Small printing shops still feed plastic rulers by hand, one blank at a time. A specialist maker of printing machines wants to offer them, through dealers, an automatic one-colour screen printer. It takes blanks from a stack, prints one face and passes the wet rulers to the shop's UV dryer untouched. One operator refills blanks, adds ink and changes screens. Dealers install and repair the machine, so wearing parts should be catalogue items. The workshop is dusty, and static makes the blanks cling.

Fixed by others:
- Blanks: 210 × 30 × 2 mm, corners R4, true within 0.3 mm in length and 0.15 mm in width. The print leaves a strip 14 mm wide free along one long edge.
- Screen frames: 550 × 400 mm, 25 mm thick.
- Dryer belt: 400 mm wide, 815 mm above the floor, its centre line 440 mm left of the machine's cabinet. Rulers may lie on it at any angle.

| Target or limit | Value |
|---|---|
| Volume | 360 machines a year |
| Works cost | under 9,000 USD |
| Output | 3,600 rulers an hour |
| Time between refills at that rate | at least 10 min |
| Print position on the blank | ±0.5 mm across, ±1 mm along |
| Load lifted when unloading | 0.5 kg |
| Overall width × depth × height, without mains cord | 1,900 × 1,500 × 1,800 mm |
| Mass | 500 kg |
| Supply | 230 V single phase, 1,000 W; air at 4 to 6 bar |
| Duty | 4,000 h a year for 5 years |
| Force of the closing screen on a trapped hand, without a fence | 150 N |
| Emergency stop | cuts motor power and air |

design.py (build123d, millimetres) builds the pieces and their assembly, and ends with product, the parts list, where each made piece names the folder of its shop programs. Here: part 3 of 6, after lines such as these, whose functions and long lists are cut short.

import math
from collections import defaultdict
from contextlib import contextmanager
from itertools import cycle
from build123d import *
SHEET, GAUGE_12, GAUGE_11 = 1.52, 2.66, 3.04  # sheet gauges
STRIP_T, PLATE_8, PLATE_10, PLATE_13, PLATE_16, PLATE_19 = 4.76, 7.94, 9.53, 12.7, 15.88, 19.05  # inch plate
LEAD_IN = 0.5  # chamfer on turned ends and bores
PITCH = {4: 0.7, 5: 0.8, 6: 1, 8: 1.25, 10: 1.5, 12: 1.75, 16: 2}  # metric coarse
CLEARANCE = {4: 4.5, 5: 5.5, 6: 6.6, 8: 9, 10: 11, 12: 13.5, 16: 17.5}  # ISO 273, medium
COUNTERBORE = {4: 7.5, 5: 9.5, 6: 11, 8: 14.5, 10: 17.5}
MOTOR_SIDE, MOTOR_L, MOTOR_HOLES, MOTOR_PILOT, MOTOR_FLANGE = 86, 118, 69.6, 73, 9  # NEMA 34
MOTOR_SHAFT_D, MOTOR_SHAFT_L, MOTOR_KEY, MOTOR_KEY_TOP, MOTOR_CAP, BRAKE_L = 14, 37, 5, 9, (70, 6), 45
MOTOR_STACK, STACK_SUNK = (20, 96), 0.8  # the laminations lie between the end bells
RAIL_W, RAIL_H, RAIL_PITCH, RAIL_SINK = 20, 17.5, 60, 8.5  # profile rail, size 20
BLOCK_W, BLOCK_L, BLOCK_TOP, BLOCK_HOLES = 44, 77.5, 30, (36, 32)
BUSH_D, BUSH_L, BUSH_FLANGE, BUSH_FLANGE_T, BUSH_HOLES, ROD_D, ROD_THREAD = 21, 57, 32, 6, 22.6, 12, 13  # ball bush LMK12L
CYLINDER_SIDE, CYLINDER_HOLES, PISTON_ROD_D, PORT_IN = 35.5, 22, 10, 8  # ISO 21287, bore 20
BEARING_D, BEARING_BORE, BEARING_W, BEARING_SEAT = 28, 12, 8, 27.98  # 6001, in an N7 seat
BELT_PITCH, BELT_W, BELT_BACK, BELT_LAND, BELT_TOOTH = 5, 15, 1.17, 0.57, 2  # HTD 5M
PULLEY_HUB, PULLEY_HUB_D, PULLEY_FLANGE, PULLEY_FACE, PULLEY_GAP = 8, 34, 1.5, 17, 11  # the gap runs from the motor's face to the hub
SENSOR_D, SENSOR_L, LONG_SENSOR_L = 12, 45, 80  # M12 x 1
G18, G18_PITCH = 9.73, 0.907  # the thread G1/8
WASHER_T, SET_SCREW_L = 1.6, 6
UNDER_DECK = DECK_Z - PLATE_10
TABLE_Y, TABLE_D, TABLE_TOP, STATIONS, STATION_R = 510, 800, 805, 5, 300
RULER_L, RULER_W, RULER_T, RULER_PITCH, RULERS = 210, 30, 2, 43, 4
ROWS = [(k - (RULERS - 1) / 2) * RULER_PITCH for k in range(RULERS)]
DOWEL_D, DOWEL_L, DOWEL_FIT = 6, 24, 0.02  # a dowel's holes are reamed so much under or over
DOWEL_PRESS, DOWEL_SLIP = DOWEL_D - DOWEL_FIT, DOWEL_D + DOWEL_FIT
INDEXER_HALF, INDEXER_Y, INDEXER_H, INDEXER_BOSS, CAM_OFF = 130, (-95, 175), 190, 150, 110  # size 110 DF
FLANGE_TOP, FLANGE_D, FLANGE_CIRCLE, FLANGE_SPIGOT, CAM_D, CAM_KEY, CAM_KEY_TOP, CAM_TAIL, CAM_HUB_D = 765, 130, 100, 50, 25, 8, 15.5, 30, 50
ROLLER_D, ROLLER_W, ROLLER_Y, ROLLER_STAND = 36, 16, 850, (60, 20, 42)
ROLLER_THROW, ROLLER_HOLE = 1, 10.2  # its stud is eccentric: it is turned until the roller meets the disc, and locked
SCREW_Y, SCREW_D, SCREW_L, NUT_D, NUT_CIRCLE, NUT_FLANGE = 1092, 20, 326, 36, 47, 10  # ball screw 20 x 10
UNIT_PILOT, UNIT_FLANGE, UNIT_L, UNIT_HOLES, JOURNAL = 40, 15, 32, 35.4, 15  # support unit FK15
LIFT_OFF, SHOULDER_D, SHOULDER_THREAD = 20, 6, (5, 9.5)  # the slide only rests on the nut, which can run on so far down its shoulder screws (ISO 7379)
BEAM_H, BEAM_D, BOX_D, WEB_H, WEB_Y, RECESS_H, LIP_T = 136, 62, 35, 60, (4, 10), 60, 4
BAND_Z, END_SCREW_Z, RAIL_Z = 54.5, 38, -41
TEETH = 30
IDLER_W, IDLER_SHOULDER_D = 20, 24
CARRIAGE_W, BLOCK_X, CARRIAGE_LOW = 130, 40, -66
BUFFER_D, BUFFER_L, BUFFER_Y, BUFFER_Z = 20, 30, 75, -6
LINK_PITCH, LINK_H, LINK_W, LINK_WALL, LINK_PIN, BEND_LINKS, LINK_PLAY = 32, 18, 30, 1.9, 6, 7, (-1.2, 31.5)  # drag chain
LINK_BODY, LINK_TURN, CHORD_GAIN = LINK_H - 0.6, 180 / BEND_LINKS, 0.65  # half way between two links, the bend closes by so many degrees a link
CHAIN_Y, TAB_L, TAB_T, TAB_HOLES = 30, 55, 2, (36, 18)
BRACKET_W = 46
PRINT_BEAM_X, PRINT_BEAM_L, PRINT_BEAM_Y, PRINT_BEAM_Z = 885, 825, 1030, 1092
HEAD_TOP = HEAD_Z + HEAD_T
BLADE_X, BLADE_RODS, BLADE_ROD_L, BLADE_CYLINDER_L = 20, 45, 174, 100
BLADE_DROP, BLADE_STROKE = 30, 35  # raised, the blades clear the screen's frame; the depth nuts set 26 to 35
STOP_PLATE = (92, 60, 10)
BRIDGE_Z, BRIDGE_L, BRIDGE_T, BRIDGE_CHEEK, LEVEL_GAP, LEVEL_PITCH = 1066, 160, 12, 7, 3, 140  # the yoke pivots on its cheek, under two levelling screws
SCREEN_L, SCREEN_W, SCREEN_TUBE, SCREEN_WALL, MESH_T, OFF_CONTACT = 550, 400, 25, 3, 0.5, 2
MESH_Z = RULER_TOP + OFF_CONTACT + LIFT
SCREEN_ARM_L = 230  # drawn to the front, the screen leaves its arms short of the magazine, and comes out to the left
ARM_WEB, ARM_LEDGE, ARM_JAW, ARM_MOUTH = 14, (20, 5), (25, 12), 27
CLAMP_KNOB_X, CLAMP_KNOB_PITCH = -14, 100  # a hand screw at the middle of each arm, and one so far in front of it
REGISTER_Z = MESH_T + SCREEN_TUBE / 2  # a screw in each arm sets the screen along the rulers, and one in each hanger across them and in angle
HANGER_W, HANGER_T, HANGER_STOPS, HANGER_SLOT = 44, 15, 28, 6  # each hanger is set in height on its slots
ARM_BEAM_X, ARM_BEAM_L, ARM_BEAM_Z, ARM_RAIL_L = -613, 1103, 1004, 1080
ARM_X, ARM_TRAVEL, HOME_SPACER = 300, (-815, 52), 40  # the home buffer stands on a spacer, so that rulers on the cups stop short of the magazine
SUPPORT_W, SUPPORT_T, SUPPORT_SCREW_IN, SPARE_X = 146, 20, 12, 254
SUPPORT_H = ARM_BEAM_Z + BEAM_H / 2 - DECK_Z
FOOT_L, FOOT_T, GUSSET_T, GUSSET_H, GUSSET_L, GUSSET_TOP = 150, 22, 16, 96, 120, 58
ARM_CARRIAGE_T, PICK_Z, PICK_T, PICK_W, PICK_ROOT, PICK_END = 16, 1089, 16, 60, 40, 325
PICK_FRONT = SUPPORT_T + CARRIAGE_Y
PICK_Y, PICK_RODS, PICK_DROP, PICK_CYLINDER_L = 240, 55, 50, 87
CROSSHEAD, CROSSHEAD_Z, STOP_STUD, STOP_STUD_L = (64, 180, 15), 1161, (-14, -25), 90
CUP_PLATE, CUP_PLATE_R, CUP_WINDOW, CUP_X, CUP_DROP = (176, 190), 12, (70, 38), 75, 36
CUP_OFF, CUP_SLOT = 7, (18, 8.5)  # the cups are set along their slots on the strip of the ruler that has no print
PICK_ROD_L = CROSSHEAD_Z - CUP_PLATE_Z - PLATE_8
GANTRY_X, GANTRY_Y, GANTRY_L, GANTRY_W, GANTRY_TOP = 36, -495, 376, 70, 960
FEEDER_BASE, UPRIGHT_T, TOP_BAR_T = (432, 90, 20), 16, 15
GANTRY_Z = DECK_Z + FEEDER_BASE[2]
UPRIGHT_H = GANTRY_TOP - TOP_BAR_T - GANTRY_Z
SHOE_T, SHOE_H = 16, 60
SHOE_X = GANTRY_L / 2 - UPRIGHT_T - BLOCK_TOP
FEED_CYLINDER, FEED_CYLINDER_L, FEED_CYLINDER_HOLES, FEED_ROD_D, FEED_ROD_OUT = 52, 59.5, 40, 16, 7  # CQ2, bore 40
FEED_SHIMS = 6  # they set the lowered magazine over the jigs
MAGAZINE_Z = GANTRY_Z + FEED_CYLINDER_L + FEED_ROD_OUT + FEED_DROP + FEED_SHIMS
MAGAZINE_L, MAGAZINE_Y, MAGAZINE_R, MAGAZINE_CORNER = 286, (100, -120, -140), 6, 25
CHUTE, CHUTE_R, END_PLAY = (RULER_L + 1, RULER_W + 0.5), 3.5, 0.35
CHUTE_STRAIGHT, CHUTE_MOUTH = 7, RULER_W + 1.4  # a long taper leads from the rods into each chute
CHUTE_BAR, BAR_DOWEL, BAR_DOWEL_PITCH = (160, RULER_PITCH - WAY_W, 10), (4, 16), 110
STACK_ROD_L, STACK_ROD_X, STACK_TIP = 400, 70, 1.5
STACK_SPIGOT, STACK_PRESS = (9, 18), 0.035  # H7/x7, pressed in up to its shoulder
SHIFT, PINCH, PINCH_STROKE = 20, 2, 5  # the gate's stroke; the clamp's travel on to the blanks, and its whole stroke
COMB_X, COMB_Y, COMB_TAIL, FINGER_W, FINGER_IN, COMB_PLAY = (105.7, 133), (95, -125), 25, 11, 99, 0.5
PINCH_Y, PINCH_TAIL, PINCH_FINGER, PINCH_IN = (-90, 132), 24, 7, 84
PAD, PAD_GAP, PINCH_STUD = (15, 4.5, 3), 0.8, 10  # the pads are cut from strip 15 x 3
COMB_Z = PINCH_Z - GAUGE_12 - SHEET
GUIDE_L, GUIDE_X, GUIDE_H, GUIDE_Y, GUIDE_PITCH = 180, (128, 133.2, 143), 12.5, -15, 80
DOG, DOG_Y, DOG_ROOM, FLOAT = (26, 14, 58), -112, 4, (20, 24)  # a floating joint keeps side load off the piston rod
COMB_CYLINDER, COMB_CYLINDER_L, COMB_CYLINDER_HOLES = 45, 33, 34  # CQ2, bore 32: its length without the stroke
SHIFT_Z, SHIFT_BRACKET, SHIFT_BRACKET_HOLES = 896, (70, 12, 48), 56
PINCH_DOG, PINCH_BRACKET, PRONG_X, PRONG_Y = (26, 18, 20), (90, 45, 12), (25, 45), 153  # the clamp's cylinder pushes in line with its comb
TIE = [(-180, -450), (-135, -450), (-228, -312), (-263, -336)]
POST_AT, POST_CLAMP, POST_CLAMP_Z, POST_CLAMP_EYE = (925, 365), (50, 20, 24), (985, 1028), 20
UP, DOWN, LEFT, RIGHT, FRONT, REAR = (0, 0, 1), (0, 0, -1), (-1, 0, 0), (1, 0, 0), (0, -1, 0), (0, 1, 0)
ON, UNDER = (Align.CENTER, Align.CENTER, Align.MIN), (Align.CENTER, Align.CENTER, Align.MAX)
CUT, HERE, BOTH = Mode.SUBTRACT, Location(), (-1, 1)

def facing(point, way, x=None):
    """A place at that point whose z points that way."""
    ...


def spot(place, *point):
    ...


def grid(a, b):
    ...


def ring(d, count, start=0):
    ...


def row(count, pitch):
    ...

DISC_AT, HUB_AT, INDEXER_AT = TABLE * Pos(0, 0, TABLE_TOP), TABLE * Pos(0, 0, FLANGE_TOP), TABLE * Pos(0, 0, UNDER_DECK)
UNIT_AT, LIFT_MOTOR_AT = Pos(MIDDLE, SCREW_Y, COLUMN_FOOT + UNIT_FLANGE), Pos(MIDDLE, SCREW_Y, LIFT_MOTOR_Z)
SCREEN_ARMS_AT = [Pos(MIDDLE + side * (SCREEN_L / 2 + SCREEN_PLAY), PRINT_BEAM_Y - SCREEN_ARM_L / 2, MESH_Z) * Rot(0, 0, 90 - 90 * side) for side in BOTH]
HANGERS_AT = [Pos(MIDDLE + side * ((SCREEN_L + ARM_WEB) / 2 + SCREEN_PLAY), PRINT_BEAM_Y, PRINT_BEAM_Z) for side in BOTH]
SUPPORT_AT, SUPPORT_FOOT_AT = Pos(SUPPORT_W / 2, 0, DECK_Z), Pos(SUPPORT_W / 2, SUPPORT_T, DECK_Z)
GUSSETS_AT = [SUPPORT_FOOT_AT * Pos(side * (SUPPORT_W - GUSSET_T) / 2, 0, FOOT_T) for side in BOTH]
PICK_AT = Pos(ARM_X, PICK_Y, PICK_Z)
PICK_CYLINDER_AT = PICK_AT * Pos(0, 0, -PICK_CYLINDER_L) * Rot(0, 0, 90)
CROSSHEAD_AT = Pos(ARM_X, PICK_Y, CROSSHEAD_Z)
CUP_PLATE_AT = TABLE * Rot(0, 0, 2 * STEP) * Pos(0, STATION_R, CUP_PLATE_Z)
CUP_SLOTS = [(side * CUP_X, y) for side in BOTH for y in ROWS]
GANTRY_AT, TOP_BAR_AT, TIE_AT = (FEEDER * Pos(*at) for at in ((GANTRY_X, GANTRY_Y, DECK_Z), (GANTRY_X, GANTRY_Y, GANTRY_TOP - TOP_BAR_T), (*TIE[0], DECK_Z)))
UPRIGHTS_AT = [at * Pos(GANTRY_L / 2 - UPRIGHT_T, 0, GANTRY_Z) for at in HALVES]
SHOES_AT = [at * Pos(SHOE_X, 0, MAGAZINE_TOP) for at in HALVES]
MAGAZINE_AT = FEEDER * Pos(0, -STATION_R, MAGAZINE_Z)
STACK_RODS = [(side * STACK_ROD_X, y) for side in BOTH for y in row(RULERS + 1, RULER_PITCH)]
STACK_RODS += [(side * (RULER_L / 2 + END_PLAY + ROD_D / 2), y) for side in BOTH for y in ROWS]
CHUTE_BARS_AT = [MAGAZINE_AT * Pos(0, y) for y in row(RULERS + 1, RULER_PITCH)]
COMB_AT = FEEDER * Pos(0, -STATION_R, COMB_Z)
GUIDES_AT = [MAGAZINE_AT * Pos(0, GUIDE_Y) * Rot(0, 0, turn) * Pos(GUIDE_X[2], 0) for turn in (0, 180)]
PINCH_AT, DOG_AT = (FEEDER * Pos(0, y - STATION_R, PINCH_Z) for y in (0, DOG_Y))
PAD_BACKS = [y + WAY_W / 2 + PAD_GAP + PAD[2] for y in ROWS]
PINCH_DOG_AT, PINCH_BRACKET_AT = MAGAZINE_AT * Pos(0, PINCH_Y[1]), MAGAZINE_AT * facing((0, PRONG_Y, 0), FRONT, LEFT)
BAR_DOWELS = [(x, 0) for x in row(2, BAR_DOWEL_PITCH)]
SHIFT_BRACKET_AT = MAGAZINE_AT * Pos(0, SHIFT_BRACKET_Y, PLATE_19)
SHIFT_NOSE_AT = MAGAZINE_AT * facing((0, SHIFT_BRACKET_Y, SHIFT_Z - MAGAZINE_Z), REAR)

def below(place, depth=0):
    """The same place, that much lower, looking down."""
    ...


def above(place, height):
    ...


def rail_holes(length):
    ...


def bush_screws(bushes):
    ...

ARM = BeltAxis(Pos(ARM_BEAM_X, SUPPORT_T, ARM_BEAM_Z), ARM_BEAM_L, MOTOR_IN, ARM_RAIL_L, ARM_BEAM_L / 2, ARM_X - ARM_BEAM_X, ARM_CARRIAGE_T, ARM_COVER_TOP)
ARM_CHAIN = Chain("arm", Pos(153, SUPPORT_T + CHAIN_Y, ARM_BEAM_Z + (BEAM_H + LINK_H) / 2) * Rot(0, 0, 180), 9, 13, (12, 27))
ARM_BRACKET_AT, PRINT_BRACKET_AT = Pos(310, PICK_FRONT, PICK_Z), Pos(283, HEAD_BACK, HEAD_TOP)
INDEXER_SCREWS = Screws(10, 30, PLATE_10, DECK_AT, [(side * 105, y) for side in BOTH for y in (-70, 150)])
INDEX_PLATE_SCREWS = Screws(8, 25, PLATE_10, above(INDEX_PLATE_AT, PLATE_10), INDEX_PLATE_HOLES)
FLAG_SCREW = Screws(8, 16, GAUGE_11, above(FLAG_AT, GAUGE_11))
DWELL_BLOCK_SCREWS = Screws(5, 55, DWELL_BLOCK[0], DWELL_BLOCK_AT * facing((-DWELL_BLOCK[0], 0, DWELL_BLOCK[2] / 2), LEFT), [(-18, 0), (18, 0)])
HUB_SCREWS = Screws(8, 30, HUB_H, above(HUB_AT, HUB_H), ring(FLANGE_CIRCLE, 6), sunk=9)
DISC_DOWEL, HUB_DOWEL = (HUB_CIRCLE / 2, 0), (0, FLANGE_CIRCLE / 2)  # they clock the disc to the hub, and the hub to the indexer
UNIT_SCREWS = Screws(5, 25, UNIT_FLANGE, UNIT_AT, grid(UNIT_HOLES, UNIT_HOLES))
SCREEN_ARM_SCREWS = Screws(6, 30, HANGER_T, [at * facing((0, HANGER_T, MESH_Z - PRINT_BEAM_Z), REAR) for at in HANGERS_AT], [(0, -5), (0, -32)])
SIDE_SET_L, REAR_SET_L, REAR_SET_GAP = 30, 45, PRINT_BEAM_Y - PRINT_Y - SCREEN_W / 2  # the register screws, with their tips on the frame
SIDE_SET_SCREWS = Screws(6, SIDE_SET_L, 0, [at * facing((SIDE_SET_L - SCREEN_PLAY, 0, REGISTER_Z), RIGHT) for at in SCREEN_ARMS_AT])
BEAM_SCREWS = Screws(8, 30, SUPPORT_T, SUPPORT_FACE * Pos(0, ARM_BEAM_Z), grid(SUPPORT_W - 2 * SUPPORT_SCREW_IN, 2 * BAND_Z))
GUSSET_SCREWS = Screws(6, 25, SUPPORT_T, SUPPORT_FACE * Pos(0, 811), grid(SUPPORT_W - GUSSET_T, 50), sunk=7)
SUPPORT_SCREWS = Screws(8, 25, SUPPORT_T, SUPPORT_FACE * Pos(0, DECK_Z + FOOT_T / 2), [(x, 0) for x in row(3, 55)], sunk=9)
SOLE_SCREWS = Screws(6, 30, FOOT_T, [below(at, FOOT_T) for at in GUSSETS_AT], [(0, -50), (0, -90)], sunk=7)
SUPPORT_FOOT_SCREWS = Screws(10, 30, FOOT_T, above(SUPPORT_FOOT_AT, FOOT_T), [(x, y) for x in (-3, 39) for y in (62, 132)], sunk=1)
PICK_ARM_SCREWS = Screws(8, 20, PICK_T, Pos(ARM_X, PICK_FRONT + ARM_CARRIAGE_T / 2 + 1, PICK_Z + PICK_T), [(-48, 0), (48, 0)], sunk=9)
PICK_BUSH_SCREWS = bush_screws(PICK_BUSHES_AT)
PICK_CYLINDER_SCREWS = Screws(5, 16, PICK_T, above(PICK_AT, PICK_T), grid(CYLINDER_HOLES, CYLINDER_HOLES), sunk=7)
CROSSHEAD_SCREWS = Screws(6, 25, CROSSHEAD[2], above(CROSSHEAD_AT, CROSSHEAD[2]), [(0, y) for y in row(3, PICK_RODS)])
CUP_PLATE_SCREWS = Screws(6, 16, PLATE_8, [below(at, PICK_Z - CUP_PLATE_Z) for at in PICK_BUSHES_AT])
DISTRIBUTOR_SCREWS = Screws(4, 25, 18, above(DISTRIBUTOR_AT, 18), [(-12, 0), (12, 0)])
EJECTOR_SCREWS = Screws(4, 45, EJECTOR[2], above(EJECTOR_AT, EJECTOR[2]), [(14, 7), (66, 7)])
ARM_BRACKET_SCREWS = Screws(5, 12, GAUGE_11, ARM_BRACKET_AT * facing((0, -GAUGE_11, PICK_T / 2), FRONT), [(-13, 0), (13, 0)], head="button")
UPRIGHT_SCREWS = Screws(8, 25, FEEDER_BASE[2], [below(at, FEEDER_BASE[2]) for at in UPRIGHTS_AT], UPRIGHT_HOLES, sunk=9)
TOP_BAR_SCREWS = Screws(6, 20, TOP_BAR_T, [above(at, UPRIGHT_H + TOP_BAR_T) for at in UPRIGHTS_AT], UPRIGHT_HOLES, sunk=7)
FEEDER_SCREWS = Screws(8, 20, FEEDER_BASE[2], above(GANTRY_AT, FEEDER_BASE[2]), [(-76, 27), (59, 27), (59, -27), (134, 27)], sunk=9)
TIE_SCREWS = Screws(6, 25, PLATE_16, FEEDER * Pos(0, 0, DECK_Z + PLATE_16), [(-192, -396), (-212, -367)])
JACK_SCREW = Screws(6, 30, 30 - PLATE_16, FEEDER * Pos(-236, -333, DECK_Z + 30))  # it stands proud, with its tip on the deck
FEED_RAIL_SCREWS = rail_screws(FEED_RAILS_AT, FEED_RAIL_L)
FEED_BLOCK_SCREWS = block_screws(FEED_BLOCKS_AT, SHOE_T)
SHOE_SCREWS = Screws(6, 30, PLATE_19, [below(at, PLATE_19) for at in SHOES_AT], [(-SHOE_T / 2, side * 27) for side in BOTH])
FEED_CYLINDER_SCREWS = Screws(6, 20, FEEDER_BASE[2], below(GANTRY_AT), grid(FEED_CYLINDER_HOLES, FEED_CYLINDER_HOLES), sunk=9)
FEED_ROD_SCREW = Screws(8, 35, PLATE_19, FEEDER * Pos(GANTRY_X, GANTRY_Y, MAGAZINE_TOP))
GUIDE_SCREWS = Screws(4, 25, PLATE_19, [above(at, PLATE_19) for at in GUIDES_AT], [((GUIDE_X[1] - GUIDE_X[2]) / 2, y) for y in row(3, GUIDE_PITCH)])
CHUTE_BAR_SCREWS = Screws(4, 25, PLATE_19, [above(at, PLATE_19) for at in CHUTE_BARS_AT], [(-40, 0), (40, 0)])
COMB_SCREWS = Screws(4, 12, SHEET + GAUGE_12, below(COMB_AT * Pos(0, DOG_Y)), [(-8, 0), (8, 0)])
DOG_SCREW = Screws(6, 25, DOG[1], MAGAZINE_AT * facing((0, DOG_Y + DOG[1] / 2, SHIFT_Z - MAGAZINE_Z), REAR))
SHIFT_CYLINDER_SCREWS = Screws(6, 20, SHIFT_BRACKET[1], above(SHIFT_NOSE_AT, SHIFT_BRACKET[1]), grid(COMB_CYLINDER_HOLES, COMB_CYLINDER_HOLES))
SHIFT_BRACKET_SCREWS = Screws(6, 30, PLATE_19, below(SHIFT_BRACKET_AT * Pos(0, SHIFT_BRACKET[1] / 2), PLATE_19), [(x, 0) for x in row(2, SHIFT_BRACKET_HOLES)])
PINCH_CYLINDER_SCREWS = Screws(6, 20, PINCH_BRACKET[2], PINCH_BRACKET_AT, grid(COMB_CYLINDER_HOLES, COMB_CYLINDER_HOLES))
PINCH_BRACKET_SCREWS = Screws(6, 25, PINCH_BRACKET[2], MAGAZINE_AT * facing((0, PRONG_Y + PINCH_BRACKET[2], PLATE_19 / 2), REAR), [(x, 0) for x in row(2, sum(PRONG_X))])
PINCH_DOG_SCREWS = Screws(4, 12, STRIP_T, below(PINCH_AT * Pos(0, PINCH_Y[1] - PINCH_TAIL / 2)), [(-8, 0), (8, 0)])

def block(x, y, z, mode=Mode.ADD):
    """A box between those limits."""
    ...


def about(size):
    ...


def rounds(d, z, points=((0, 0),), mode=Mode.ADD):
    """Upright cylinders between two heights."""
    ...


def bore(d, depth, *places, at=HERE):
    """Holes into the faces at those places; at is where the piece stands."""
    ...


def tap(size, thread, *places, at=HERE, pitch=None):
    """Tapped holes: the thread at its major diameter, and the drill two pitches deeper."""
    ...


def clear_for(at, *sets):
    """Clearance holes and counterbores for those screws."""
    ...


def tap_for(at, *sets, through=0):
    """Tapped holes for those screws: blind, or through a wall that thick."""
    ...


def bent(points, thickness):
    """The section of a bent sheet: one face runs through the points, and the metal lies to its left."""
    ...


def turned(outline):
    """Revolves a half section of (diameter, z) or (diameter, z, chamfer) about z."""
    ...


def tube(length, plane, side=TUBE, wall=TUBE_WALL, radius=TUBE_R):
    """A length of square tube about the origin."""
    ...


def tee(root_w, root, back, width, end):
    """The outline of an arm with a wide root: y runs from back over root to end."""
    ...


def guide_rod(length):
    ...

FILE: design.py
def make_screen_hanger():
    with BuildPart() as hanger:
        block(about(HANGER_W), (0, HANGER_T), (MESH_Z - ARM_LEDGE[1] - PRINT_BEAM_Z, BEAM_H / 2 - 2))
        with BuildSketch(Plane.XZ):
            with GridLocations(0, 2 * BAND_Z, 1, 2):
                SlotCenterToCenter(HANGER_SLOT, CLEARANCE[8], rotation=90)
        extrude(amount=-HANGER_T, mode=CUT)
        bore(5, HANGER_T, *[facing((x, HANGER_T, MESH_Z + REGISTER_Z - PRINT_BEAM_Z), REAR) for x in row(2, HANGER_STOPS)])  # M5; each hanger uses the inner one
        clear_for(HANGERS_AT[0], SCREEN_ARM_SCREWS)
    return hanger.part


def make_screen_arm():
    """Both arms are alike: x points away from the screen."""
    with BuildPart() as arm:
        with BuildSketch(Plane.XZ):
            Polygon((-ARM_LEDGE[0], -ARM_LEDGE[1]), (ARM_WEB, -ARM_LEDGE[1]), (ARM_WEB, ARM_MOUTH + ARM_JAW[1]), (-ARM_JAW[0], ARM_MOUTH + ARM_JAW[1]),
                    (-ARM_JAW[0], ARM_MOUTH), (0, ARM_MOUTH), (0, 0), (-ARM_LEDGE[0], 0), align=None)
        extrude(amount=SCREEN_ARM_L / 2, both=True)
        rounds(6, (ARM_MOUTH, ARM_MOUTH + ARM_JAW[1]), [(CLAMP_KNOB_X, y) for y in row(3, CLAMP_KNOB_PITCH)], CUT)  # M6, for the hand screws of either arm
        bore(SIDE_SET_SCREWS.size, ARM_WEB, facing((ARM_WEB, 0, REGISTER_Z), RIGHT))  # M6
        for at in SCREEN_ARMS_AT:
            tap_for(at, SCREEN_ARM_SCREWS)
    return arm.part


def screen_bar(length):
    with BuildPart() as bar:  # mitred, with the screen toward +y
        tube(length, Plane.YZ, SCREEN_TUBE, SCREEN_WALL, SCREEN_WALL + 0.5)
        for side in BOTH:
            split(bisect_by=Plane((side * (length - SCREEN_TUBE) / 2, 0, 0), z_dir=(side, 1, 0)), keep=Keep.BOTTOM)
    return bar.part


def make_long_screen_bar():
    return screen_bar(SCREEN_L)


def make_short_screen_bar():
    return screen_bar(SCREEN_W)


def make_mesh():
    with BuildPart() as mesh:
        Box(SCREEN_L, SCREEN_W, MESH_T, align=ON)
    return mesh.part


# ---------------------------------------------------------------- unloading arm
def make_support_plate():
    with BuildPart() as plate:
        block(about(SUPPORT_W), (0, SUPPORT_T), (0, SUPPORT_H))
        clear_for(SUPPORT_AT, BEAM_SCREWS, GUSSET_SCREWS, SUPPORT_SCREWS)
    return plate.part


def make_support_foot():
    with BuildPart() as foot:
        block(about(SUPPORT_W), (0, FOOT_L), (0, FOOT_T))
        clear_for(SUPPORT_FOOT_AT, SUPPORT_FOOT_SCREWS, SOLE_SCREWS)
        tap_for(SUPPORT_FOOT_AT, SUPPORT_SCREWS)
    return foot.part


def make_gusset():
    with BuildPart() as gusset:
        with BuildSketch(Plane.YZ):
            Polygon((0, 0), (GUSSET_L, 0), (GUSSET_L, 6), (GUSSET_TOP, GUSSET_H), (0, GUSSET_H), align=None)
        extrude(amount=GUSSET_T / 2, both=True)
        tap_for(GUSSETS_AT[0], GUSSET_SCREWS, SOLE_SCREWS)
    return gusset.part


def make_arm_carriage():
    with BuildPart() as plate:
        block(about(CARRIAGE_W), (0, ARM_CARRIAGE_T), (CARRIAGE_LOW, PICK_Z - ARM_BEAM_Z))
        clear_for(ARM.carriage, ARM.block_screws, ARM.clamp_screws)
        tap_for(ARM.carriage, PICK_ARM_SCREWS)
    return plate.part


def make_pick_arm():
    front = PICK_FRONT - PICK_Y
    with BuildPart() as arm:
        extrude(tee(CARRIAGE_W, front + PICK_ROOT, front, PICK_W, PICK_END - PICK_Y), PICK_T)
        rounds(ROD_D + 1, (0, PICK_T), [(0, y) for y in row(3, PICK_RODS)], CUT)
        clear_for(PICK_AT, PICK_ARM_SCREWS, PICK_CYLINDER_SCREWS)
        tap_for(PICK_AT, PICK_BUSH_SCREWS, ARM_BRACKET_SCREWS)
        tap_for(PICK_AT, EJECTOR_SCREWS, through=PICK_T)
    return arm.part


def make_crosshead():
    with BuildPart() as crosshead:
        Box(*CROSSHEAD, align=ON)
        rounds(10, (0, CROSSHEAD[2]), [STOP_STUD], CUT)  # M10, for the stop screw
        clear_for(CROSSHEAD_AT, CROSSHEAD_SCREWS)
    return crosshead.part


def make_pick_rod():
    return guide_rod(PICK_ROD_L)


def make_cup_plate():
    with BuildPart() as plate:
        with BuildSketch():
            RectangleRounded(*CUP_PLATE, CUP_PLATE_R)
            with Locations((0, ROWS[0] + 10)):
                RectangleRounded(*CUP_WINDOW, CUP_PLATE_R, mode=CUT)
            with Locations(*CUP_SLOTS):
                SlotCenterToCenter(*CUP_SLOT, rotation=90, mode=CUT)
        extrude(amount=PLATE_8)
        clear_for(CUP_PLATE_AT, CUP_PLATE_SCREWS)
        tap_for(CUP_PLATE_AT, DISTRIBUTOR_SCREWS, through=PLATE_8)
    return plate.part


def make_arm_chain_bracket():
    top, reach = ARM_CHAIN.end.position.Z - LINK_H / 2 - PICK_Z, SUPPORT_T + CHAIN_Y - LINK_W / 2 - 3 - PICK_FRONT
    with BuildPart() as bracket:
        extrude(Plane.YZ * bent([(0, -4), (0, top), (reach, top)], GAUGE_11), BRACKET_W / 2, both=True)
        clear_for(ARM_BRACKET_AT, ARM_BRACKET_SCREWS)
        tap_for(ARM_BRACKET_AT, ARM_CHAIN.moving_screws, through=GAUGE_11)
    return bracket.part


# ---------------------------------------------------------------- feeder
def make_feeder_base():
    with BuildPart() as base:
        Box(*FEEDER_BASE, align=ON)
        clear_for(GANTRY_AT, FEEDER_SCREWS, UPRIGHT_SCREWS, FEED_CYLINDER_SCREWS)
    return base.part


def make_feeder_stop_bar():
    with BuildPart() as bar:  # the feeder is set against its end
        with BuildSketch():
            Polygon(*[(x - TIE[0][0], y - TIE[0][1]) for x, y in TIE], align=None)
        extrude(amount=PLATE_16)
        clear_for(TIE_AT, TIE_SCREWS)
        tap_for(TIE_AT, JACK_SCREW, through=PLATE_16)
    return bar.part


def make_feeder_upright():
    with BuildPart() as upright:
        block((0, UPRIGHT_T), about(GANTRY_W), (0, UPRIGHT_H))
        tap_for(UPRIGHTS_AT[0], UPRIGHT_SCREWS, TOP_BAR_SCREWS, FEED_RAIL_SCREWS)
    return upright.part


def make_feeder_top_bar():
    with BuildPart() as bar:
        Box(GANTRY_L, GANTRY_W, TOP_BAR_T, align=ON)
        clear_for(TOP_BAR_AT, TOP_BAR_SCREWS)
    return bar.part


def make_feeder_shoe():
    with BuildPart() as shoe:
        block((-SHOE_T, 0), about(GANTRY_W), (0, SHOE_H))
        clear_for(SHOES_AT[0], FEED_BLOCK_SCREWS)
        tap_for(SHOES_AT[0], SHOE_SCREWS)
    return shoe.part


def make_magazine_plate():
    half, (inner, step, flare), outer = MAGAZINE_L / 2, MAGAZINE_Y, GANTRY_Y + STATION_R - GANTRY_W / 2
    left, right = GANTRY_X - SHOE_X + 0.5, GANTRY_X + SHOE_X - 0.5
    with BuildPart() as plate:
        with BuildSketch() as outline:
            Polygon((half, inner), (MAGAZINE_CORNER - half, inner), (-half, inner - MAGAZINE_CORNER), (-half, step), (left, step), (left, outer),
                    (right, outer), (right, flare), (half, step), align=None)
            fillet(outline.vertices(), MAGAZINE_R)
            with Locations(*[(x, inner) for x in row(2, sum(PRONG_X))]):  # two prongs carry the clamp's cylinder
                Rectangle(PRONG_X[1] - PRONG_X[0], PRONG_Y - inner, align=(Align.CENTER, Align.MIN))
            with GridLocations(0, RULER_PITCH, 1, RULERS):  # a chute for each stack
                RectangleRounded(*CHUTE, CHUTE_R, mode=CUT)
            with Locations((0, DOG_Y - SHIFT / 2)):  # the dog runs clear in it
                RectangleRounded(DOG[0] + 2 * DOG_ROOM, DOG[1] + SHIFT + 2 * DOG_ROOM, CHUTE_R, mode=CUT)
        extrude(amount=PLATE_19)
        for y in ROWS:
            for z, width in ((CHUTE_STRAIGHT, CHUTE[1]), (PLATE_19, CHUTE_MOUTH)):
                with BuildSketch(Plane((0, y, z))):
                    RectangleRounded(CHUTE[0], width, CHUTE_R)
            loft(ruled=True, mode=CUT)
        rounds(STACK_SPIGOT[0], (0, PLATE_19), STACK_RODS, CUT)
        bore(BAR_DOWEL[0] + DOWEL_FIT, PLATE_19, *[at * Pos(x, y, PLATE_19) for at in CHUTE_BARS_AT for x, y in BAR_DOWELS], at=MAGAZINE_AT)
        clear_for(MAGAZINE_AT, SHOE_SCREWS, FEED_ROD_SCREW, GUIDE_SCREWS, CHUTE_BAR_SCREWS, SHIFT_BRACKET_SCREWS)
        tap_for(MAGAZINE_AT, PINCH_BRACKET_SCREWS)
    return plate.part


def make_chute_bar():
    with BuildPart() as bar:  # backs the clamped blanks, holds the lowest while the gate slides from under it, and leads it into its nest
        Box(*CHUTE_BAR, align=UNDER)
        rounds(BAR_DOWEL[0] - DOWEL_FIT, (-CHUTE_BAR[2], 0), BAR_DOWELS, CUT)
        tap_for(CHUTE_BARS_AT[0], CHUTE_BAR_SCREWS, through=CHUTE_BAR[2])
    return bar.part


def make_stack_rod():
    spigot, length = STACK_SPIGOT[0] + STACK_PRESS, STACK_SPIGOT[1]
    with BuildPart() as rod:
        turned([(0, -length), (spigot, -length, LEAD_IN), (spigot, 0), (ROD_D, 0), (ROD_D, STACK_ROD_L, STACK_TIP), (0, STACK_ROD_L)])
    return rod.part

def comb(thickness, ends, tail, fingers, width=FINGER_W, tip=FINGER_IN):
    """One leaf of the escapement: a U from its open end to its tail, with a pair of fingers at each of those places."""
    with BuildSketch() as outline:
        with Locations((0, sum(ends) / 2)):
            Rectangle(2 * COMB_X[1], abs(ends[1] - ends[0]))
        with Locations((0, sum(ends) / 2 + math.copysign(tail, ends[0] - ends[1]))):
            Rectangle(2 * COMB_X[0], abs(ends[1] - ends[0]), mode=CUT)
        for y in fingers:
            with Locations(*[(side * COMB_X[0], y) for side in BOTH]):
                Rectangle(2 * (COMB_X[0] - tip), width)
    extrude(outline.sketch, thickness)


def make_gate_comb():
    with BuildPart() as leaf:  # carries the stacks; open, its fingers lie between the ways
        comb(SHEET, COMB_Y, COMB_TAIL, [y - RULER_PITCH / 2 + SHIFT for y in ROWS])
        clear_for(COMB_AT, COMB_SCREWS)
    return leaf.part


def make_comb_spacer():
    with BuildPart() as leaf:  # 0.66 thicker than a ruler, so that the pads above it leave the lowest blank free
        comb(GAUGE_12, COMB_Y, COMB_TAIL, [])
        clear_for(COMB_AT, COMB_SCREWS)
    return leaf.part


def make_clamp_comb():
    with BuildPart() as leaf:  # slides on the spacer, with a pad on each finger
        comb(STRIP_T, PINCH_Y, PINCH_TAIL, [y + PINCH_FINGER / 2 for y in PAD_BACKS], PINCH_FINGER, PINCH_IN)
        clear_for(PINCH_AT, PINCH_DOG_SCREWS)
    return leaf.part


def make_clamp_pad():
    with BuildPart() as pad:  # bought strip, cut to length
        Box(*PAD, align=ON)
    return pad.part


def make_clamp_dog():
    """It lies on the comb's tail and pushes on its edge; z = 0 is the axis of the piston rod."""
    width, thick, height = PINCH_DOG
    with BuildPart() as dog:
        block(about(width), (-PINCH_TAIL, thick), (-COMB_PLAY, height / 2))
        block(about(width), (0, thick), about(height))
        tap(8, PINCH_STUD + 2, facing((0, thick, 0), REAR))
        tap_for(PINCH_DOG_AT, PINCH_DOG_SCREWS, through=height / 2 + COMB_PLAY)
    return dog.part


def make_clamp_bracket():
    with BuildPart() as bracket:
        Box(*PINCH_BRACKET, align=UNDER)
        bore(CLEARANCE[16], PINCH_BRACKET[2], HERE)
        clear_for(PINCH_BRACKET_AT, PINCH_CYLINDER_SCREWS, PINCH_BRACKET_SCREWS)
    return bracket.part


def make_comb_guide():
    with BuildPart() as guide:
        block((GUIDE_X[0] - GUIDE_X[2], 0), about(GUIDE_L), (-GUIDE_H, 0))
        block((GUIDE_X[0] - GUIDE_X[2], GUIDE_X[1] - GUIDE_X[2]), about(GUIDE_L), (COMB_Z - MAGAZINE_Z - 0.03, 0), CUT)
        tap_for(GUIDES_AT[0], GUIDE_SCREWS, through=GUIDE_H)
    return guide.part


def make_comb_dog():
    with BuildPart() as dog:
        Box(*DOG, align=ON)
        clear_for(DOG_AT, DOG_SCREW)
        tap_for(DOG_AT, COMB_SCREWS)
    return dog.part


def make_escapement_bracket():
    with BuildPart() as bracket:
        block(about(SHIFT_BRACKET[0]), (0, SHIFT_BRACKET[1]), (0, SHIFT_BRACKET[2]))
        bore(FLOAT[0] + 3, SHIFT_BRACKET[1], below(SHIFT_NOSE_AT), at=SHIFT_BRACKET_AT)
        clear_for(SHIFT_BRACKET_AT, SHIFT_CYLINDER_SCREWS)
        tap_for(SHIFT_BRACKET_AT, SHIFT_BRACKET_SCREWS)
    return bracket.part


def make_sensor_clamp():
    length, width, height = POST_CLAMP
    back = (POST_CLAMP_EYE - length) / 2
    with BuildPart() as clamp:
        block((back, back + length), about(width), about(height))
        rounds(ROD_D + 0.1, about(height), mode=CUT)
        bore(SENSOR_D, width, facing((POST_CLAMP_EYE, width / 2, 0), REAR))  # M12 x 1
        bore(5, -back, facing((back, 0, 0), LEFT))  # M5, for the set screw
    return clamp.part


# ---------------------------------------------------------------- bought parts: standard ones
CAP_HEAD, BUTTON_HEAD = {4: (7, 3), 5: (8.5, 4), 6: (10, 5), 8: (13, 6), 10: (16, 8)}, {4: (7.6, 2.2, 2.5), 5: (9.5, 2.75, 3), 6: (10.5, 3.3, 4)}
NUTS = {"M5": (5, 8, 4.7), "M6": (6, 10, 5.2), "M8": (8, 13, 6.8), "M10": (10, 16, 8.4), "M12": (12, 18, 10.8), "M16": (16, 24, 14.8),  # ISO 4032: thread, across flats, height
        "M8 thin": (8, 13, 4), "M12x1": (12, 18, 6), "M14x1": (14, 21, 7), "M16 thin": (16, 24, 8), "M20x1.5": (20, 30, 10)}  # ISO 4035


def xyz(vector):
    return [round(value, 4) for value in vector]


def thread(size, length, *places, pitch=None, male=False):
    """Threads that run down from those places."""
    return [{"male": male, "d": size, "pitch": pitch or PITCH[size], "from": xyz(place.position), "to": xyz(spot(place, 0, 0, -length))} for place in places]


def threads_for(at, *sets):
    return [entry for screws in sets for entry in thread(screws.size, screws.thread, *[at.inverse() * above(place, -screws.grip) for place in screws.places])]


def threaded(threads):
    """Draws each as a stud or a hole."""
    for entry in threads:
        run = Vector(entry["from"]) - Vector(entry["to"])
        with Locations(facing(entry["from"], tuple(run.normalized()))):
            Cylinder(entry["d"] / 2, run.length, align=UNDER, mode=Mode.ADD if entry["male"] else CUT)


def hexagon(across, z, mode=Mode.ADD):
    with BuildSketch(Plane.XY.offset(z[0])) as section:
        RegularPolygon(across / 2, 6, major_radius=False)
    extrude(section.sketch, z[1] - z[0], mode=mode)


def slab(width, height, radius, z, mode=Mode.ADD):
    with BuildSketch(Plane.XY.offset(z[0])) as section:
        RectangleRounded(width, height, radius)
    extrude(section.sketch, z[1] - z[0], mode=mode)


def make_screw(size, length):
    head, socket = CAP_HEAD[size]
    with BuildPart() as screw:
        turned([(0, -length), (size, -length), (size, 0), (head, 0), (head, size, size / 10), (0, size)])
        hexagon(socket, (size / 2, size), CUT)
    return screw.part


def make_button_screw(size, length):
    head, height, socket = BUTTON_HEAD[size]
    with BuildPart() as screw:
        turned([(0, -length), (size, -length), (size, 0), (head, 0), (head, 0.15 * height), (0.8 * head, 0.7 * height), (1.25 * socket, height), (0, height)])
        hexagon(socket, (0.45 * height, height), CUT)
    return screw.part


def make_register_bolt():
    with BuildPart() as bolt:  # threaded up to its head
        turned([(0, -REAR_SET_L), (5, -REAR_SET_L, 0.6), (5, 0), (0, 0)])
        hexagon(8, (0, 3.5))
    return bolt.part


def make_set_screw():
    with BuildPart() as screw:
        turned([(0, -SET_SCREW_L), (5, -SET_SCREW_L, 0.6), (5, 0), (0, 0)])
        hexagon(2.5, (-2.3, 0), CUT)
    return screw.part


def make_nut(kind):
    size, across, height = NUTS[kind]
    with BuildPart() as nut:
        hexagon(across, (0, height))
        rounds(size, (0, height), mode=CUT)
    return nut.part


def make_ring(inner, outer, height):
    """A washer, a spacer or one ring of a bearing."""
    with BuildPart() as washer:
        rounds(outer, (0, height))
        rounds(inner, (0, height), mode=CUT)
    return washer.part


def make_dowel(d=DOWEL_D, length=DOWEL_L):
    with BuildPart() as pin:
        turned([(0, 0), (d, 0, LEAD_IN), (d, length, LEAD_IN), (0, length)])
    return pin.part


SHOULDER_THREADS = thread(SHOULDER_THREAD[0], SHOULDER_THREAD[1] - 2.4, Pos(0, 0, -2.4), male=True)


def make_shoulder_screw():
    """Its shoulder seats on z = 0."""
    (size, length), top = SHOULDER_THREAD, NUT_FLANGE + LIFT_OFF
    with BuildPart() as screw:
        turned([(0, -length), (size - 1.1, -length), (size - 1.1, 0), (SHOULDER_D, 0), (SHOULDER_D, top), (10, top), (10, top + 4.5, LEAD_IN), (0, top + 4.5)])
        hexagon(3, (top + 2.1, top + 4.5), CUT)
        threaded(SHOULDER_THREADS)
    return screw.part


def make_threaded_rod(size, length):
    with BuildPart() as rod:
        turned([(0, -length), (size, -length, 0.6), (size, 0, 0.6), (0, 0)])
    return rod.part


# ---------------------------------------------------------------- bought parts: drives
def make_motor(length=MOTOR_L):
    """The face is z = 0. The lift's is longer by its brake."""
    with BuildPart() as motor:
        slab(MOTOR_SIDE - 2 * STACK_SUNK, MOTOR_SIDE - 2 * STACK_SUNK, 5, (-length, 0))
        for z in ((-MOTOR_STACK[0], 0), (-length, -MOTOR_STACK[1])):
            slab(MOTOR_SIDE, MOTOR_SIDE, 5, z)
        with BuildSketch(Plane.XY.offset(-MOTOR_FLANGE)):  # the corners are fluted for the screws
            with Locations(*grid(MOTOR_SIDE, MOTOR_SIDE)):
                RectangleRounded(MOTOR_SIDE - MOTOR_HOLES + 12, MOTOR_SIDE - MOTOR_HOLES + 12, 6)
        extrude(amount=-length, mode=CUT)
        rounds(MOTOR_PILOT, (0, 2))
        rounds(MOTOR_CAP[0], (-length - MOTOR_CAP[1], -length))
        rounds(CLEARANCE[6], (-MOTOR_FLANGE, 0), grid(MOTOR_HOLES, MOTOR_HOLES), CUT)
        rounds(MOTOR_SHAFT_D + 0.2, (-MOTOR_L + 10, 2), mode=CUT)
    return motor.part


def make_motor_shaft():
    with BuildPart() as shaft:
        turned([(0, -MOTOR_L + 10.2), (MOTOR_SHAFT_D, -MOTOR_L + 10.2), (MOTOR_SHAFT_D, MOTOR_SHAFT_L, LEAD_IN), (0, MOTOR_SHAFT_L)])
        block((0, MOTOR_KEY_TOP), about(MOTOR_KEY), (PULLEY_GAP, MOTOR_SHAFT_L - 2))
    return shaft.part


PULLEY_L = PULLEY_HUB + 2 * PULLEY_FLANGE + PULLEY_FACE


def pulley_threads(hub, key_top):
    return thread(5, hub / 2 - key_top, facing((hub / 2, 0, PULLEY_HUB / 2), RIGHT))


def toothed_rim(teeth, z):
    """The teeth of a pulley between its two flanges, from that height up."""
    tip = teeth * BELT_PITCH / math.pi - 2 * BELT_LAND
    with BuildSketch(Plane.XY.offset(z + PULLEY_FLANGE)) as section:
        Circle(tip / 2)
        with PolarLocations(tip / 2 - 0.5, teeth):
            Circle(1.6, mode=CUT)
    extrude(section.sketch, PULLEY_FACE)
    for low in (z, z + PULLEY_FLANGE + PULLEY_FACE):
        rounds(tip + 5, (low, low + PULLEY_FLANGE))


def make_pulley(teeth, shaft=MOTOR_SHAFT_D, key=(MOTOR_KEY, MOTOR_KEY_TOP), hub=PULLEY_HUB_D):
    with BuildPart() as pulley:
        toothed_rim(teeth, PULLEY_HUB)
        rounds(hub, (0, PULLEY_HUB))
        rounds(shaft, (0, PULLEY_L), mode=CUT)
        block((0, key[1] + 0.3), about(key[0]), (0, PULLEY_L), CUT)
        threaded(pulley_threads(hub, key[1]))
    return pulley.part


def make_idler():
    with BuildPart() as idler:  # seats for two 6001 bearings
        toothed_rim(TEETH, 0)
        rounds(IDLER_SHOULDER_D, (0, IDLER_W), mode=CUT)
        bore(BEARING_SEAT, BEARING_W, below(HERE), Pos(0, 0, IDLER_W))
    return idler.part


def make_belt(teeth, centres, phase=0):
    """Round a pulley at the origin and one so far along x."""
    first, second = (count * BELT_PITCH / (2 * math.pi) for count in teeth)
    lean = math.asin((first - second) / centres)
    out, run = Vector(math.sin(lean), math.cos(lean)), Vector(math.cos(lean), -math.sin(lean))
    with BuildPart() as belt:
        with BuildSketch():
            for offset, mode in ((BELT_BACK, Mode.ADD), (-BELT_LAND, CUT)):
                with BuildLine():
                    start, end = out * (first + offset), out * (second + offset) + (centres, 0)
                    points = [start]
                    for k in range(2, int(centres * math.cos(lean) / BELT_PITCH) - 2) if mode == CUT else ():
                        root = start + run * (phase + k * BELT_PITCH)
                        points += [root + run * along - out * deep for along, deep in ((-1.6, 0), (-0.9, BELT_TOOTH), (0.9, BELT_TOOTH), (1.6, 0))]
                    Polyline(*points, end)
                    Polyline(*[(point.X, -point.Y) for point in (*points, end)])
                    ThreePointArc(start, (-first - offset, 0), (start.X, -start.Y))
                    ThreePointArc(end, (centres + second + offset, 0), (end.X, -end.Y))
                make_face(mode=mode)
        extrude(amount=BELT_W / 2, both=True)
    return belt.part


def rail_section(play=0):
    half, waist = RAIL_W / 2 + play, RAIL_W / 2 - 2.7 + play
    side = [(half, -play), (half, 8), (waist, 10), (waist, 12), (half, 14), (half, RAIL_H + play)]
    with BuildSketch(Plane.YZ) as section:
        Polygon(*side, *[(-y, z) for y, z in side[::-1]], align=None)
    return section.sketch


def make_rail(length):
    with BuildPart() as rail:
        extrude(rail_section(), length / 2, both=True)
        rounds(6, (0, RAIL_H), rail_holes(length), CUT)
        rounds(COUNTERBORE[5], (RAIL_H - RAIL_SINK, RAIL_H), rail_holes(length), CUT)
    return rail.part


BLOCK_THREADS = thread(5, 6, *[Pos(x, y, BLOCK_TOP) for x, y in grid(*BLOCK_HOLES)])


def make_rail_block():
    with BuildPart() as carriage:
        block(about(50.5), about(BLOCK_W), (4.6, BLOCK_TOP))
        block(about(BLOCK_L), about(BLOCK_W - 1.4), (4.6, BLOCK_TOP - 1.3))  # end caps and wipers
        extrude(rail_section(0.15), BLOCK_L / 2, both=True, mode=CUT)
        threaded(BLOCK_THREADS)
    return carriage.part


def make_ball_bush():
    """It hangs under z = 0."""
    with BuildPart() as bush:
        slab(BUSH_FLANGE, BUSH_FLANGE, 3, (-BUSH_FLANGE_T, 0))
        rounds(BUSH_D, (-BUSH_L, 0))
        rounds(ROD_D + 0.03, (-BUSH_L, 0), mode=CUT)
        clear_for(HERE, bush_screws([HERE]))
    return bush.part


class AirCylinder:
    """A compact cylinder on z = 0, with its ports toward -y."""

    def __init__(self, length, side=CYLINDER_SIDE, holes=CYLINDER_HOLES, screw=5, rod=PISTON_ROD_D, large=False):
        self.length, self.side, self.rod, self.elbow = length, side, rod, "Large elbow" if large else "Elbow"
        inset = PORT_IN + 3 * large
        self.ports = [facing((0, -side / 2, z), FRONT, UP) for z in (inset, length - inset)]
        self.threads = thread(screw, 2 * screw, *[at * Pos(x, y) for at in (below(HERE), Pos(0, 0, length)) for x, y in grid(holes, holes)])
        self.threads += thread(G18, 8, *self.ports, pitch=G18_PITCH) if large else thread(5, 5, *self.ports)


BLADE_AIR, PICK_AIR = AirCylinder(BLADE_CYLINDER_L), AirCylinder(PICK_CYLINDER_L)
SHIFT_AIR, PINCH_AIR = (AirCylinder(COMB_CYLINDER_L + stroke, COMB_CYLINDER, COMB_CYLINDER_HOLES, 6, FEED_ROD_D, large=True) for stroke in (SHIFT, PINCH_STROKE))
FEED_AIR = AirCylinder(FEED_CYLINDER_L, FEED_CYLINDER, FEED_CYLINDER_HOLES, 6, FEED_ROD_D, large=True)


def make_cylinder(air, through=False):
    with BuildPart() as body:
        slab(air.side, air.side, air.side / 10, (0, air.length))
        with Locations(*[(x, y, air.length / 2) for x, y in ring(air.side, 4)[:3]]):  # grooves for the reed switches
            Box(6, 6, air.length - 3 * PORT_IN, mode=CUT)
        rounds(air.rod + 0.2, (0 if through else PORT_IN, air.length), mode=CUT)
        threaded(air.threads)
    return body.part


def make_piston_rod(air, stroke, top, threads):
    """As it stands with the rod so far out."""
    with BuildPart() as rod:
        turned([(0, PORT_IN + stroke), (air.rod, PORT_IN + stroke), (air.rod, top, LEAD_IN), (0, top)])
        threaded(threads)
    return rod.part


PICK_ROD_TOP, FEED_ROD_TOP, SHIFT_ROD_TOP = CROSSHEAD_Z - PICK_CYLINDER_AT.position.Z, MAGAZINE_Z - FEED_SHIMS - GANTRY_Z, SHIFT_AIR.length + FEED_ROD_OUT + SHIFT
PICK_ROD_THREADS, FEED_ROD_THREADS, SHIFT_ROD_THREADS = (thread(size, 14, Pos(0, 0, top)) for size, top in ((6, PICK_ROD_TOP), (8, FEED_ROD_TOP), (8, SHIFT_ROD_TOP)))
PINCH_ROD_TOP = PINCH_AIR.length + PINCH_BRACKET[2] + PRONG_Y - PINCH_Y[1] - PINCH_DOG[1]
PINCH_ROD_THREADS = thread(8, PINCH_STUD, Pos(0, 0, PINCH_ROD_TOP + PINCH_STUD), male=True)
FLOAT_THREADS = thread(8, 11, HERE, male=True) + thread(6, 13, Pos(0, 0, FLOAT[1]))
DEPTH_NUT_Z = BLADE_CYLINDER_L + STOP_PLATE[2] + BLADE_DROP
DEPTH_KNOB_Z = DEPTH_NUT_Z + NUTS["M8"][2]
BLADE_ROD_TOP = DEPTH_KNOB_Z + 16  # its thread stays outside the cylinder over the whole stroke
BLADE_ROD_THREADS = thread(8, BLADE_ROD_TOP - BLADE_CYLINDER_L - BLADE_STROKE - 1, Pos(0, 0, BLADE_ROD_TOP), male=True) + thread(6, 14, below(HERE, HEAD_TOP - BRIDGE_Z))


def make_through_rod():
    with BuildPart() as rod:
        rounds(PISTON_ROD_D, (BRIDGE_Z - HEAD_TOP, BLADE_ROD_THREADS[0]["to"][2]))
        threaded(BLADE_ROD_THREADS)
    return rod.part


def make_floating_joint():
    d, length = FLOAT
    with BuildPart() as joint:  # its ball and slide are inside
        turned([(0, 0), (d, 0, 1), (d, length - 6, 1), (0, length - 6)])
        hexagon(12, (length - 6, length))
        threaded(FLOAT_THREADS)
    return joint.part


CAM = facing((0, CAM_OFF, -CAM_OFF), RIGHT, DOWN)  # the camshaft's axis in the indexer
TURRET_D, CAM_BODY_D, CAM_BODY_L, OUTPUT_D = 120, 98, 70, 80
INDEXER_THREADS = threads_for(INDEXER_AT, INDEXER_SCREWS, INDEX_PLATE_SCREWS, DWELL_BLOCK_SCREWS)
OUTPUT_THREADS, CAM_THREADS = threads_for(INDEXER_AT, HUB_SCREWS), threads_for(INDEXER_AT * CAM, FLAG_SCREW)


def turret(play, mode=Mode.ADD):
    rounds(OUTPUT_D + 2 * play, (-INDEXER_H + 20 - play, PLATE_10 + 4), mode=mode)
    rounds(TURRET_D + 2 * play, (-CAM_OFF - 20 - play, -CAM_OFF + 20 + play), mode=mode)


def make_indexer():
    with BuildPart() as housing:
        block(about(2 * INDEXER_HALF), INDEXER_Y, (-INDEXER_H, 0))
        fillet(housing.edges().filter_by(Axis.Z), 10)
        rounds(INDEXER_BOSS, (0, PLATE_10 + 3))
        turret(0.1, CUT)
        with Locations(CAM):
            Cylinder(CAM_D / 2 + 0.1, 2 * INDEXER_HALF, mode=CUT)
            Cylinder(CAM_BODY_D / 2 + 1.5, CAM_BODY_L + 0.2, mode=CUT)
        threaded(INDEXER_THREADS)
    return housing.part


def make_indexer_output():
    top = FLANGE_TOP - UNDER_DECK
    with BuildPart() as output:
        turret(0)
        rounds(FLANGE_D, (PLATE_10 + 3.5, top))
        rounds(FLANGE_SPIGOT - 0.03, (top, top + 8))
        rounds(DOWEL_PRESS, (top - DOWEL_L / 2 - 2, top), [HUB_DOWEL], CUT)
        threaded(OUTPUT_THREADS)
    return output.part


def make_camshaft():
    end = INDEXER_HALF + PULLEY_GAP + PULLEY_L
    with BuildPart() as shaft:
        rounds(CAM_D, (-INDEXER_HALF - CAM_TAIL, end))
        rounds(CAM_BODY_D, about(CAM_BODY_L))
        block((0, CAM_KEY_TOP), about(CAM_KEY), (INDEXER_HALF + PULLEY_GAP, end - 2))
        threaded(CAM_THREADS)
    return shaft.part


LOCK_NUT_H, SCREW_END, COUPLING = 9, (12, 69), (40, 50, 15)  # coupling: diameter, length, and its height over the motor
SCREW_KEY, SCREW_KEY_TOP, SCREW_KEY_L = 4, 7.5, 18  # DIN 6885 A
SCREW_KEY_ON = facing((SCREW_KEY_TOP, 0, 2 + SCREW_KEY_L / 2 - SCREW_END[1]), RIGHT, UP)
SCREW_THREADS = thread(JOURNAL, LOCK_NUT_H + 3, Pos(0, 0, -UNIT_L), pitch=1, male=True)
BALL_NUT_L = 47


def make_ball_screw():
    """z = 0 is the top of its bearing unit."""
    with BuildPart() as screw:
        turned([(0, -SCREW_END[1]), (SCREW_END[0], -SCREW_END[1], LEAD_IN), (SCREW_END[0], -UNIT_L - LOCK_NUT_H - 3), (JOURNAL, -UNIT_L - LOCK_NUT_H - 3),
                (JOURNAL, 2), (SCREW_D, 2), (SCREW_D, 2 + SCREW_L, 1), (0, 2 + SCREW_L)])
        with BuildSketch(Plane(SCREW_KEY_ON)):
            SlotOverall(SCREW_KEY_L, SCREW_KEY)
        extrude(amount=-SCREW_KEY, mode=CUT)
    return screw.part


def make_screw_key():
    with BuildPart() as key:
        with BuildSketch():
            SlotOverall(SCREW_KEY_L, SCREW_KEY)
        extrude(amount=-SCREW_KEY)
    return key.part


def make_ball_nut():
    with BuildPart() as nut:
        rounds(NUT_CIRCLE + 11, (-NUT_FLANGE, 0))
        rounds(NUT_D, (0, BALL_NUT_L))
        rounds(SCREW_D + 0.1, (-NUT_FLANGE, BALL_NUT_L), mode=CUT)
        rounds(CLEARANCE[SHOULDER_D], (-NUT_FLANGE, 0), ring(NUT_CIRCLE, 4, 45), CUT)
    return nut.part


def make_screw_bearing():
    with BuildPart() as unit:
        slab(52, 52, 6, (-UNIT_FLANGE, 0))
        rounds(UNIT_PILOT, (-UNIT_L + 0.5, 0))
        rounds(22.2, (-UNIT_L, 0), mode=CUT)
        clear_for(UNIT_AT, UNIT_SCREWS)
    return unit.part


def make_shaft_nut():
    with BuildPart() as nut:
        hexagon(22, (-LOCK_NUT_H, 0))
        rounds(JOURNAL, (-LOCK_NUT_H, 0), mode=CUT)
    return nut.part


COUPLING_SCREWS = [(MOTOR_KEY_TOP, 10), (SCREW_KEY_TOP, COUPLING[1] - 10)]  # where each bears on its key: radius, height
COUPLING_THREADS = [thread(5, COUPLING[0] / 2 - r, facing((COUPLING[0] / 2, 0, z), RIGHT))[0] for r, z in COUPLING_SCREWS]


def make_coupling():
    d, length, _ = COUPLING
    with BuildPart() as coupling:
        turned([(MOTOR_SHAFT_D, 0), (d, 0, 1), (d, length, 1), (SCREW_END[0], length), (SCREW_END[0], length / 2), (MOTOR_SHAFT_D, length / 2)])
        block((0, MOTOR_KEY_TOP + 0.3), about(MOTOR_KEY), (0, length / 2), CUT)
        block((0, SCREW_KEY_TOP + 0.3), about(SCREW_KEY), (length / 2, length), CUT)
        threaded(COUPLING_THREADS)
    return coupling.part


ROLLER_THREADS = thread(10, 14, Pos(0, 0, 2 - ROLLER_STAND[1]), male=True)


def make_roller_stud():
    with BuildPart() as stud:
        rounds(10, (2 - ROLLER_STAND[1], 0))
        for d, z in ((16, (0, 2)), (10, (0, ROLLER_W + 5)), (16, (ROLLER_W + 2.2, ROLLER_W + 5))):
            rounds(d, z, [(ROLLER_THROW, 0)])
        hexagon(4, (ROLLER_W + 1, ROLLER_W + 5), CUT)
        threaded(ROLLER_THREADS)
    return stud.part


BUFFER_THREADS = thread(6, 12, HERE, male=True)


def make_buffer():
    with BuildPart() as buffer:
        turned([(0, 0), (BUFFER_D, 0), (BUFFER_D, BUFFER_L, 2), (0, BUFFER_L)])
        threaded(BUFFER_THREADS)
    return buffer.part


SPACER_THREADS = thread(6, 12, HERE, male=True) + thread(6, 14, Pos(0, 0, HOME_SPACER))


def make_buffer_spacer():
    with BuildPart() as spacer:
        hexagon(13, (0, HOME_SPACER))
        threaded(SPACER_THREADS)
    return spacer.part


SENSOR_THREADS, LONG_SENSOR_THREADS = (thread(SENSOR_D, length, HERE, pitch=1, male=True) for length in (SENSOR_L, LONG_SENSOR_L))


def make_sensor(length=SENSOR_L):
    """Its face is z = 0."""
    with BuildPart() as sensor:
        turned([(0, -length), (SENSOR_D, -length, LEAD_IN), (SENSOR_D, 0, LEAD_IN), (0, 0)])
    return sensor.part


# ---------------------------------------------------------------- bought parts: drag chain
def link_half(x, pins):
    """The cheeks round one hinge at x, and the frame beside them: inner cheeks with pins, or outer ones with eyes."""
    reach, outside = (-1 if pins else 1) * LINK_PITCH / 2, LINK_W / 2 - (LINK_WALL + 0.2 if pins else 0)
    for side in BOTH:
        with BuildSketch(Plane.XZ.offset(-side * (outside - LINK_WALL / 2))) as cheek:
            with Locations((x, 0)):
                Circle(LINK_BODY / 2)
            with Locations((x + reach / 2, 0)):
                Rectangle(abs(reach), LINK_BODY)
        extrude(cheek.sketch, LINK_WALL / 2, both=True)
        with Locations(facing((x, side * LINK_W / 2, 0), (0, side, 0))):
            Cylinder(LINK_PIN / 2 + (0 if pins else 0.1), LINK_WALL + 0.2, align=UNDER, mode=Mode.ADD if pins else CUT)
    with Locations((x + reach, 0, 0)):
        Box(8, LINK_W, LINK_BODY)
        Box(8, LINK_W - 8, LINK_H - 2 * TAB_T, mode=CUT)


def make_chain_link():
    """It bends toward z."""
    with BuildPart() as link:
        link_half(0, False)
        link_half(LINK_PITCH, True)
        for side, gap in zip(BOTH, (0.15, 2.65)):  # the lids meet when it lies straight, and at its least radius
            block((gap, LINK_PITCH - gap), about(LINK_W - 8.2), (side * (LINK_H / 2 - TAB_T), side * LINK_BODY / 2))
    return link.part


def chain_end(side):
    with BuildPart() as end:
        link_half(0, side < 0)
        block((side * LINK_PITCH / 2, side * TAB_L), about(LINK_W), (side * (LINK_H / 2 - TAB_T), side * LINK_H / 2))
        rounds(CLEARANCE[4], about(LINK_H), [(side * TAB_HOLES[0], y) for y in about(TAB_HOLES[1])], CUT)
    return end.part


def make_chain_fixed_end():
    return chain_end(-1)


def make_chain_moving_end():
    return chain_end(1)


# ---------------------------------------------------------------- bought parts: air
ELBOW_H, ELBOW_REACH = 11, 18
ELBOW_THREADS, PORT_STUD = thread(5, 4, HERE, male=True), thread(G18, 7, HERE, pitch=G18_PITCH, male=True)


def make_elbow(across=9, stud=ELBOW_THREADS):
    """The tube leaves along x."""
    with BuildPart() as elbow:
        hexagon(across, (0, 4))
        turned([(0, 4), (across + 1, 4), (across + 1, ELBOW_H + 6, 1.5), (0, ELBOW_H + 6)])
        with Locations(facing((ELBOW_REACH, 0, ELBOW_H), RIGHT)):
            Cylinder(4.5, ELBOW_REACH, align=UNDER)
            Cylinder(3, 10, align=UNDER, mode=CUT)
        threaded(stud)
    return elbow.part


CHECK_PILOT, CHECK_L = 28, 44  # the pilot port's height over the cylinder, and the valve's length with its release button


def make_check_valve():
    """The tube leaves along x, and the pilot tube along y."""
    with BuildPart() as valve:
        hexagon(13, (0, 4))
        turned([(0, 4), (14, 4), (14, CHECK_L - 6, 1.5), (8, CHECK_L - 6), (8, CHECK_L, 1), (0, CHECK_L)])
        for mouth, d in ((facing((ELBOW_REACH, 0, ELBOW_H), RIGHT), 6), (facing((0, ELBOW_REACH, CHECK_PILOT), REAR), 4)):
            with Locations(mouth):
                Cylinder(4.5, ELBOW_REACH, align=UNDER)
                Cylinder(d / 2, 10, align=UNDER, mode=CUT)
        threaded(PORT_STUD)
    return valve.part


FITTING_L, FITTING_THREADS = 20, thread(6, 5, HERE, male=True)


def make_straight_fitting():
    with BuildPart() as fitting:
        hexagon(12, (0, 6))
        rounds(11, (6, FITTING_L))
        threaded(FITTING_THREADS)
        rounds(6, (6, FITTING_L), mode=CUT)
        rounds(3, (-5, 6), mode=CUT)
    return fitting.part
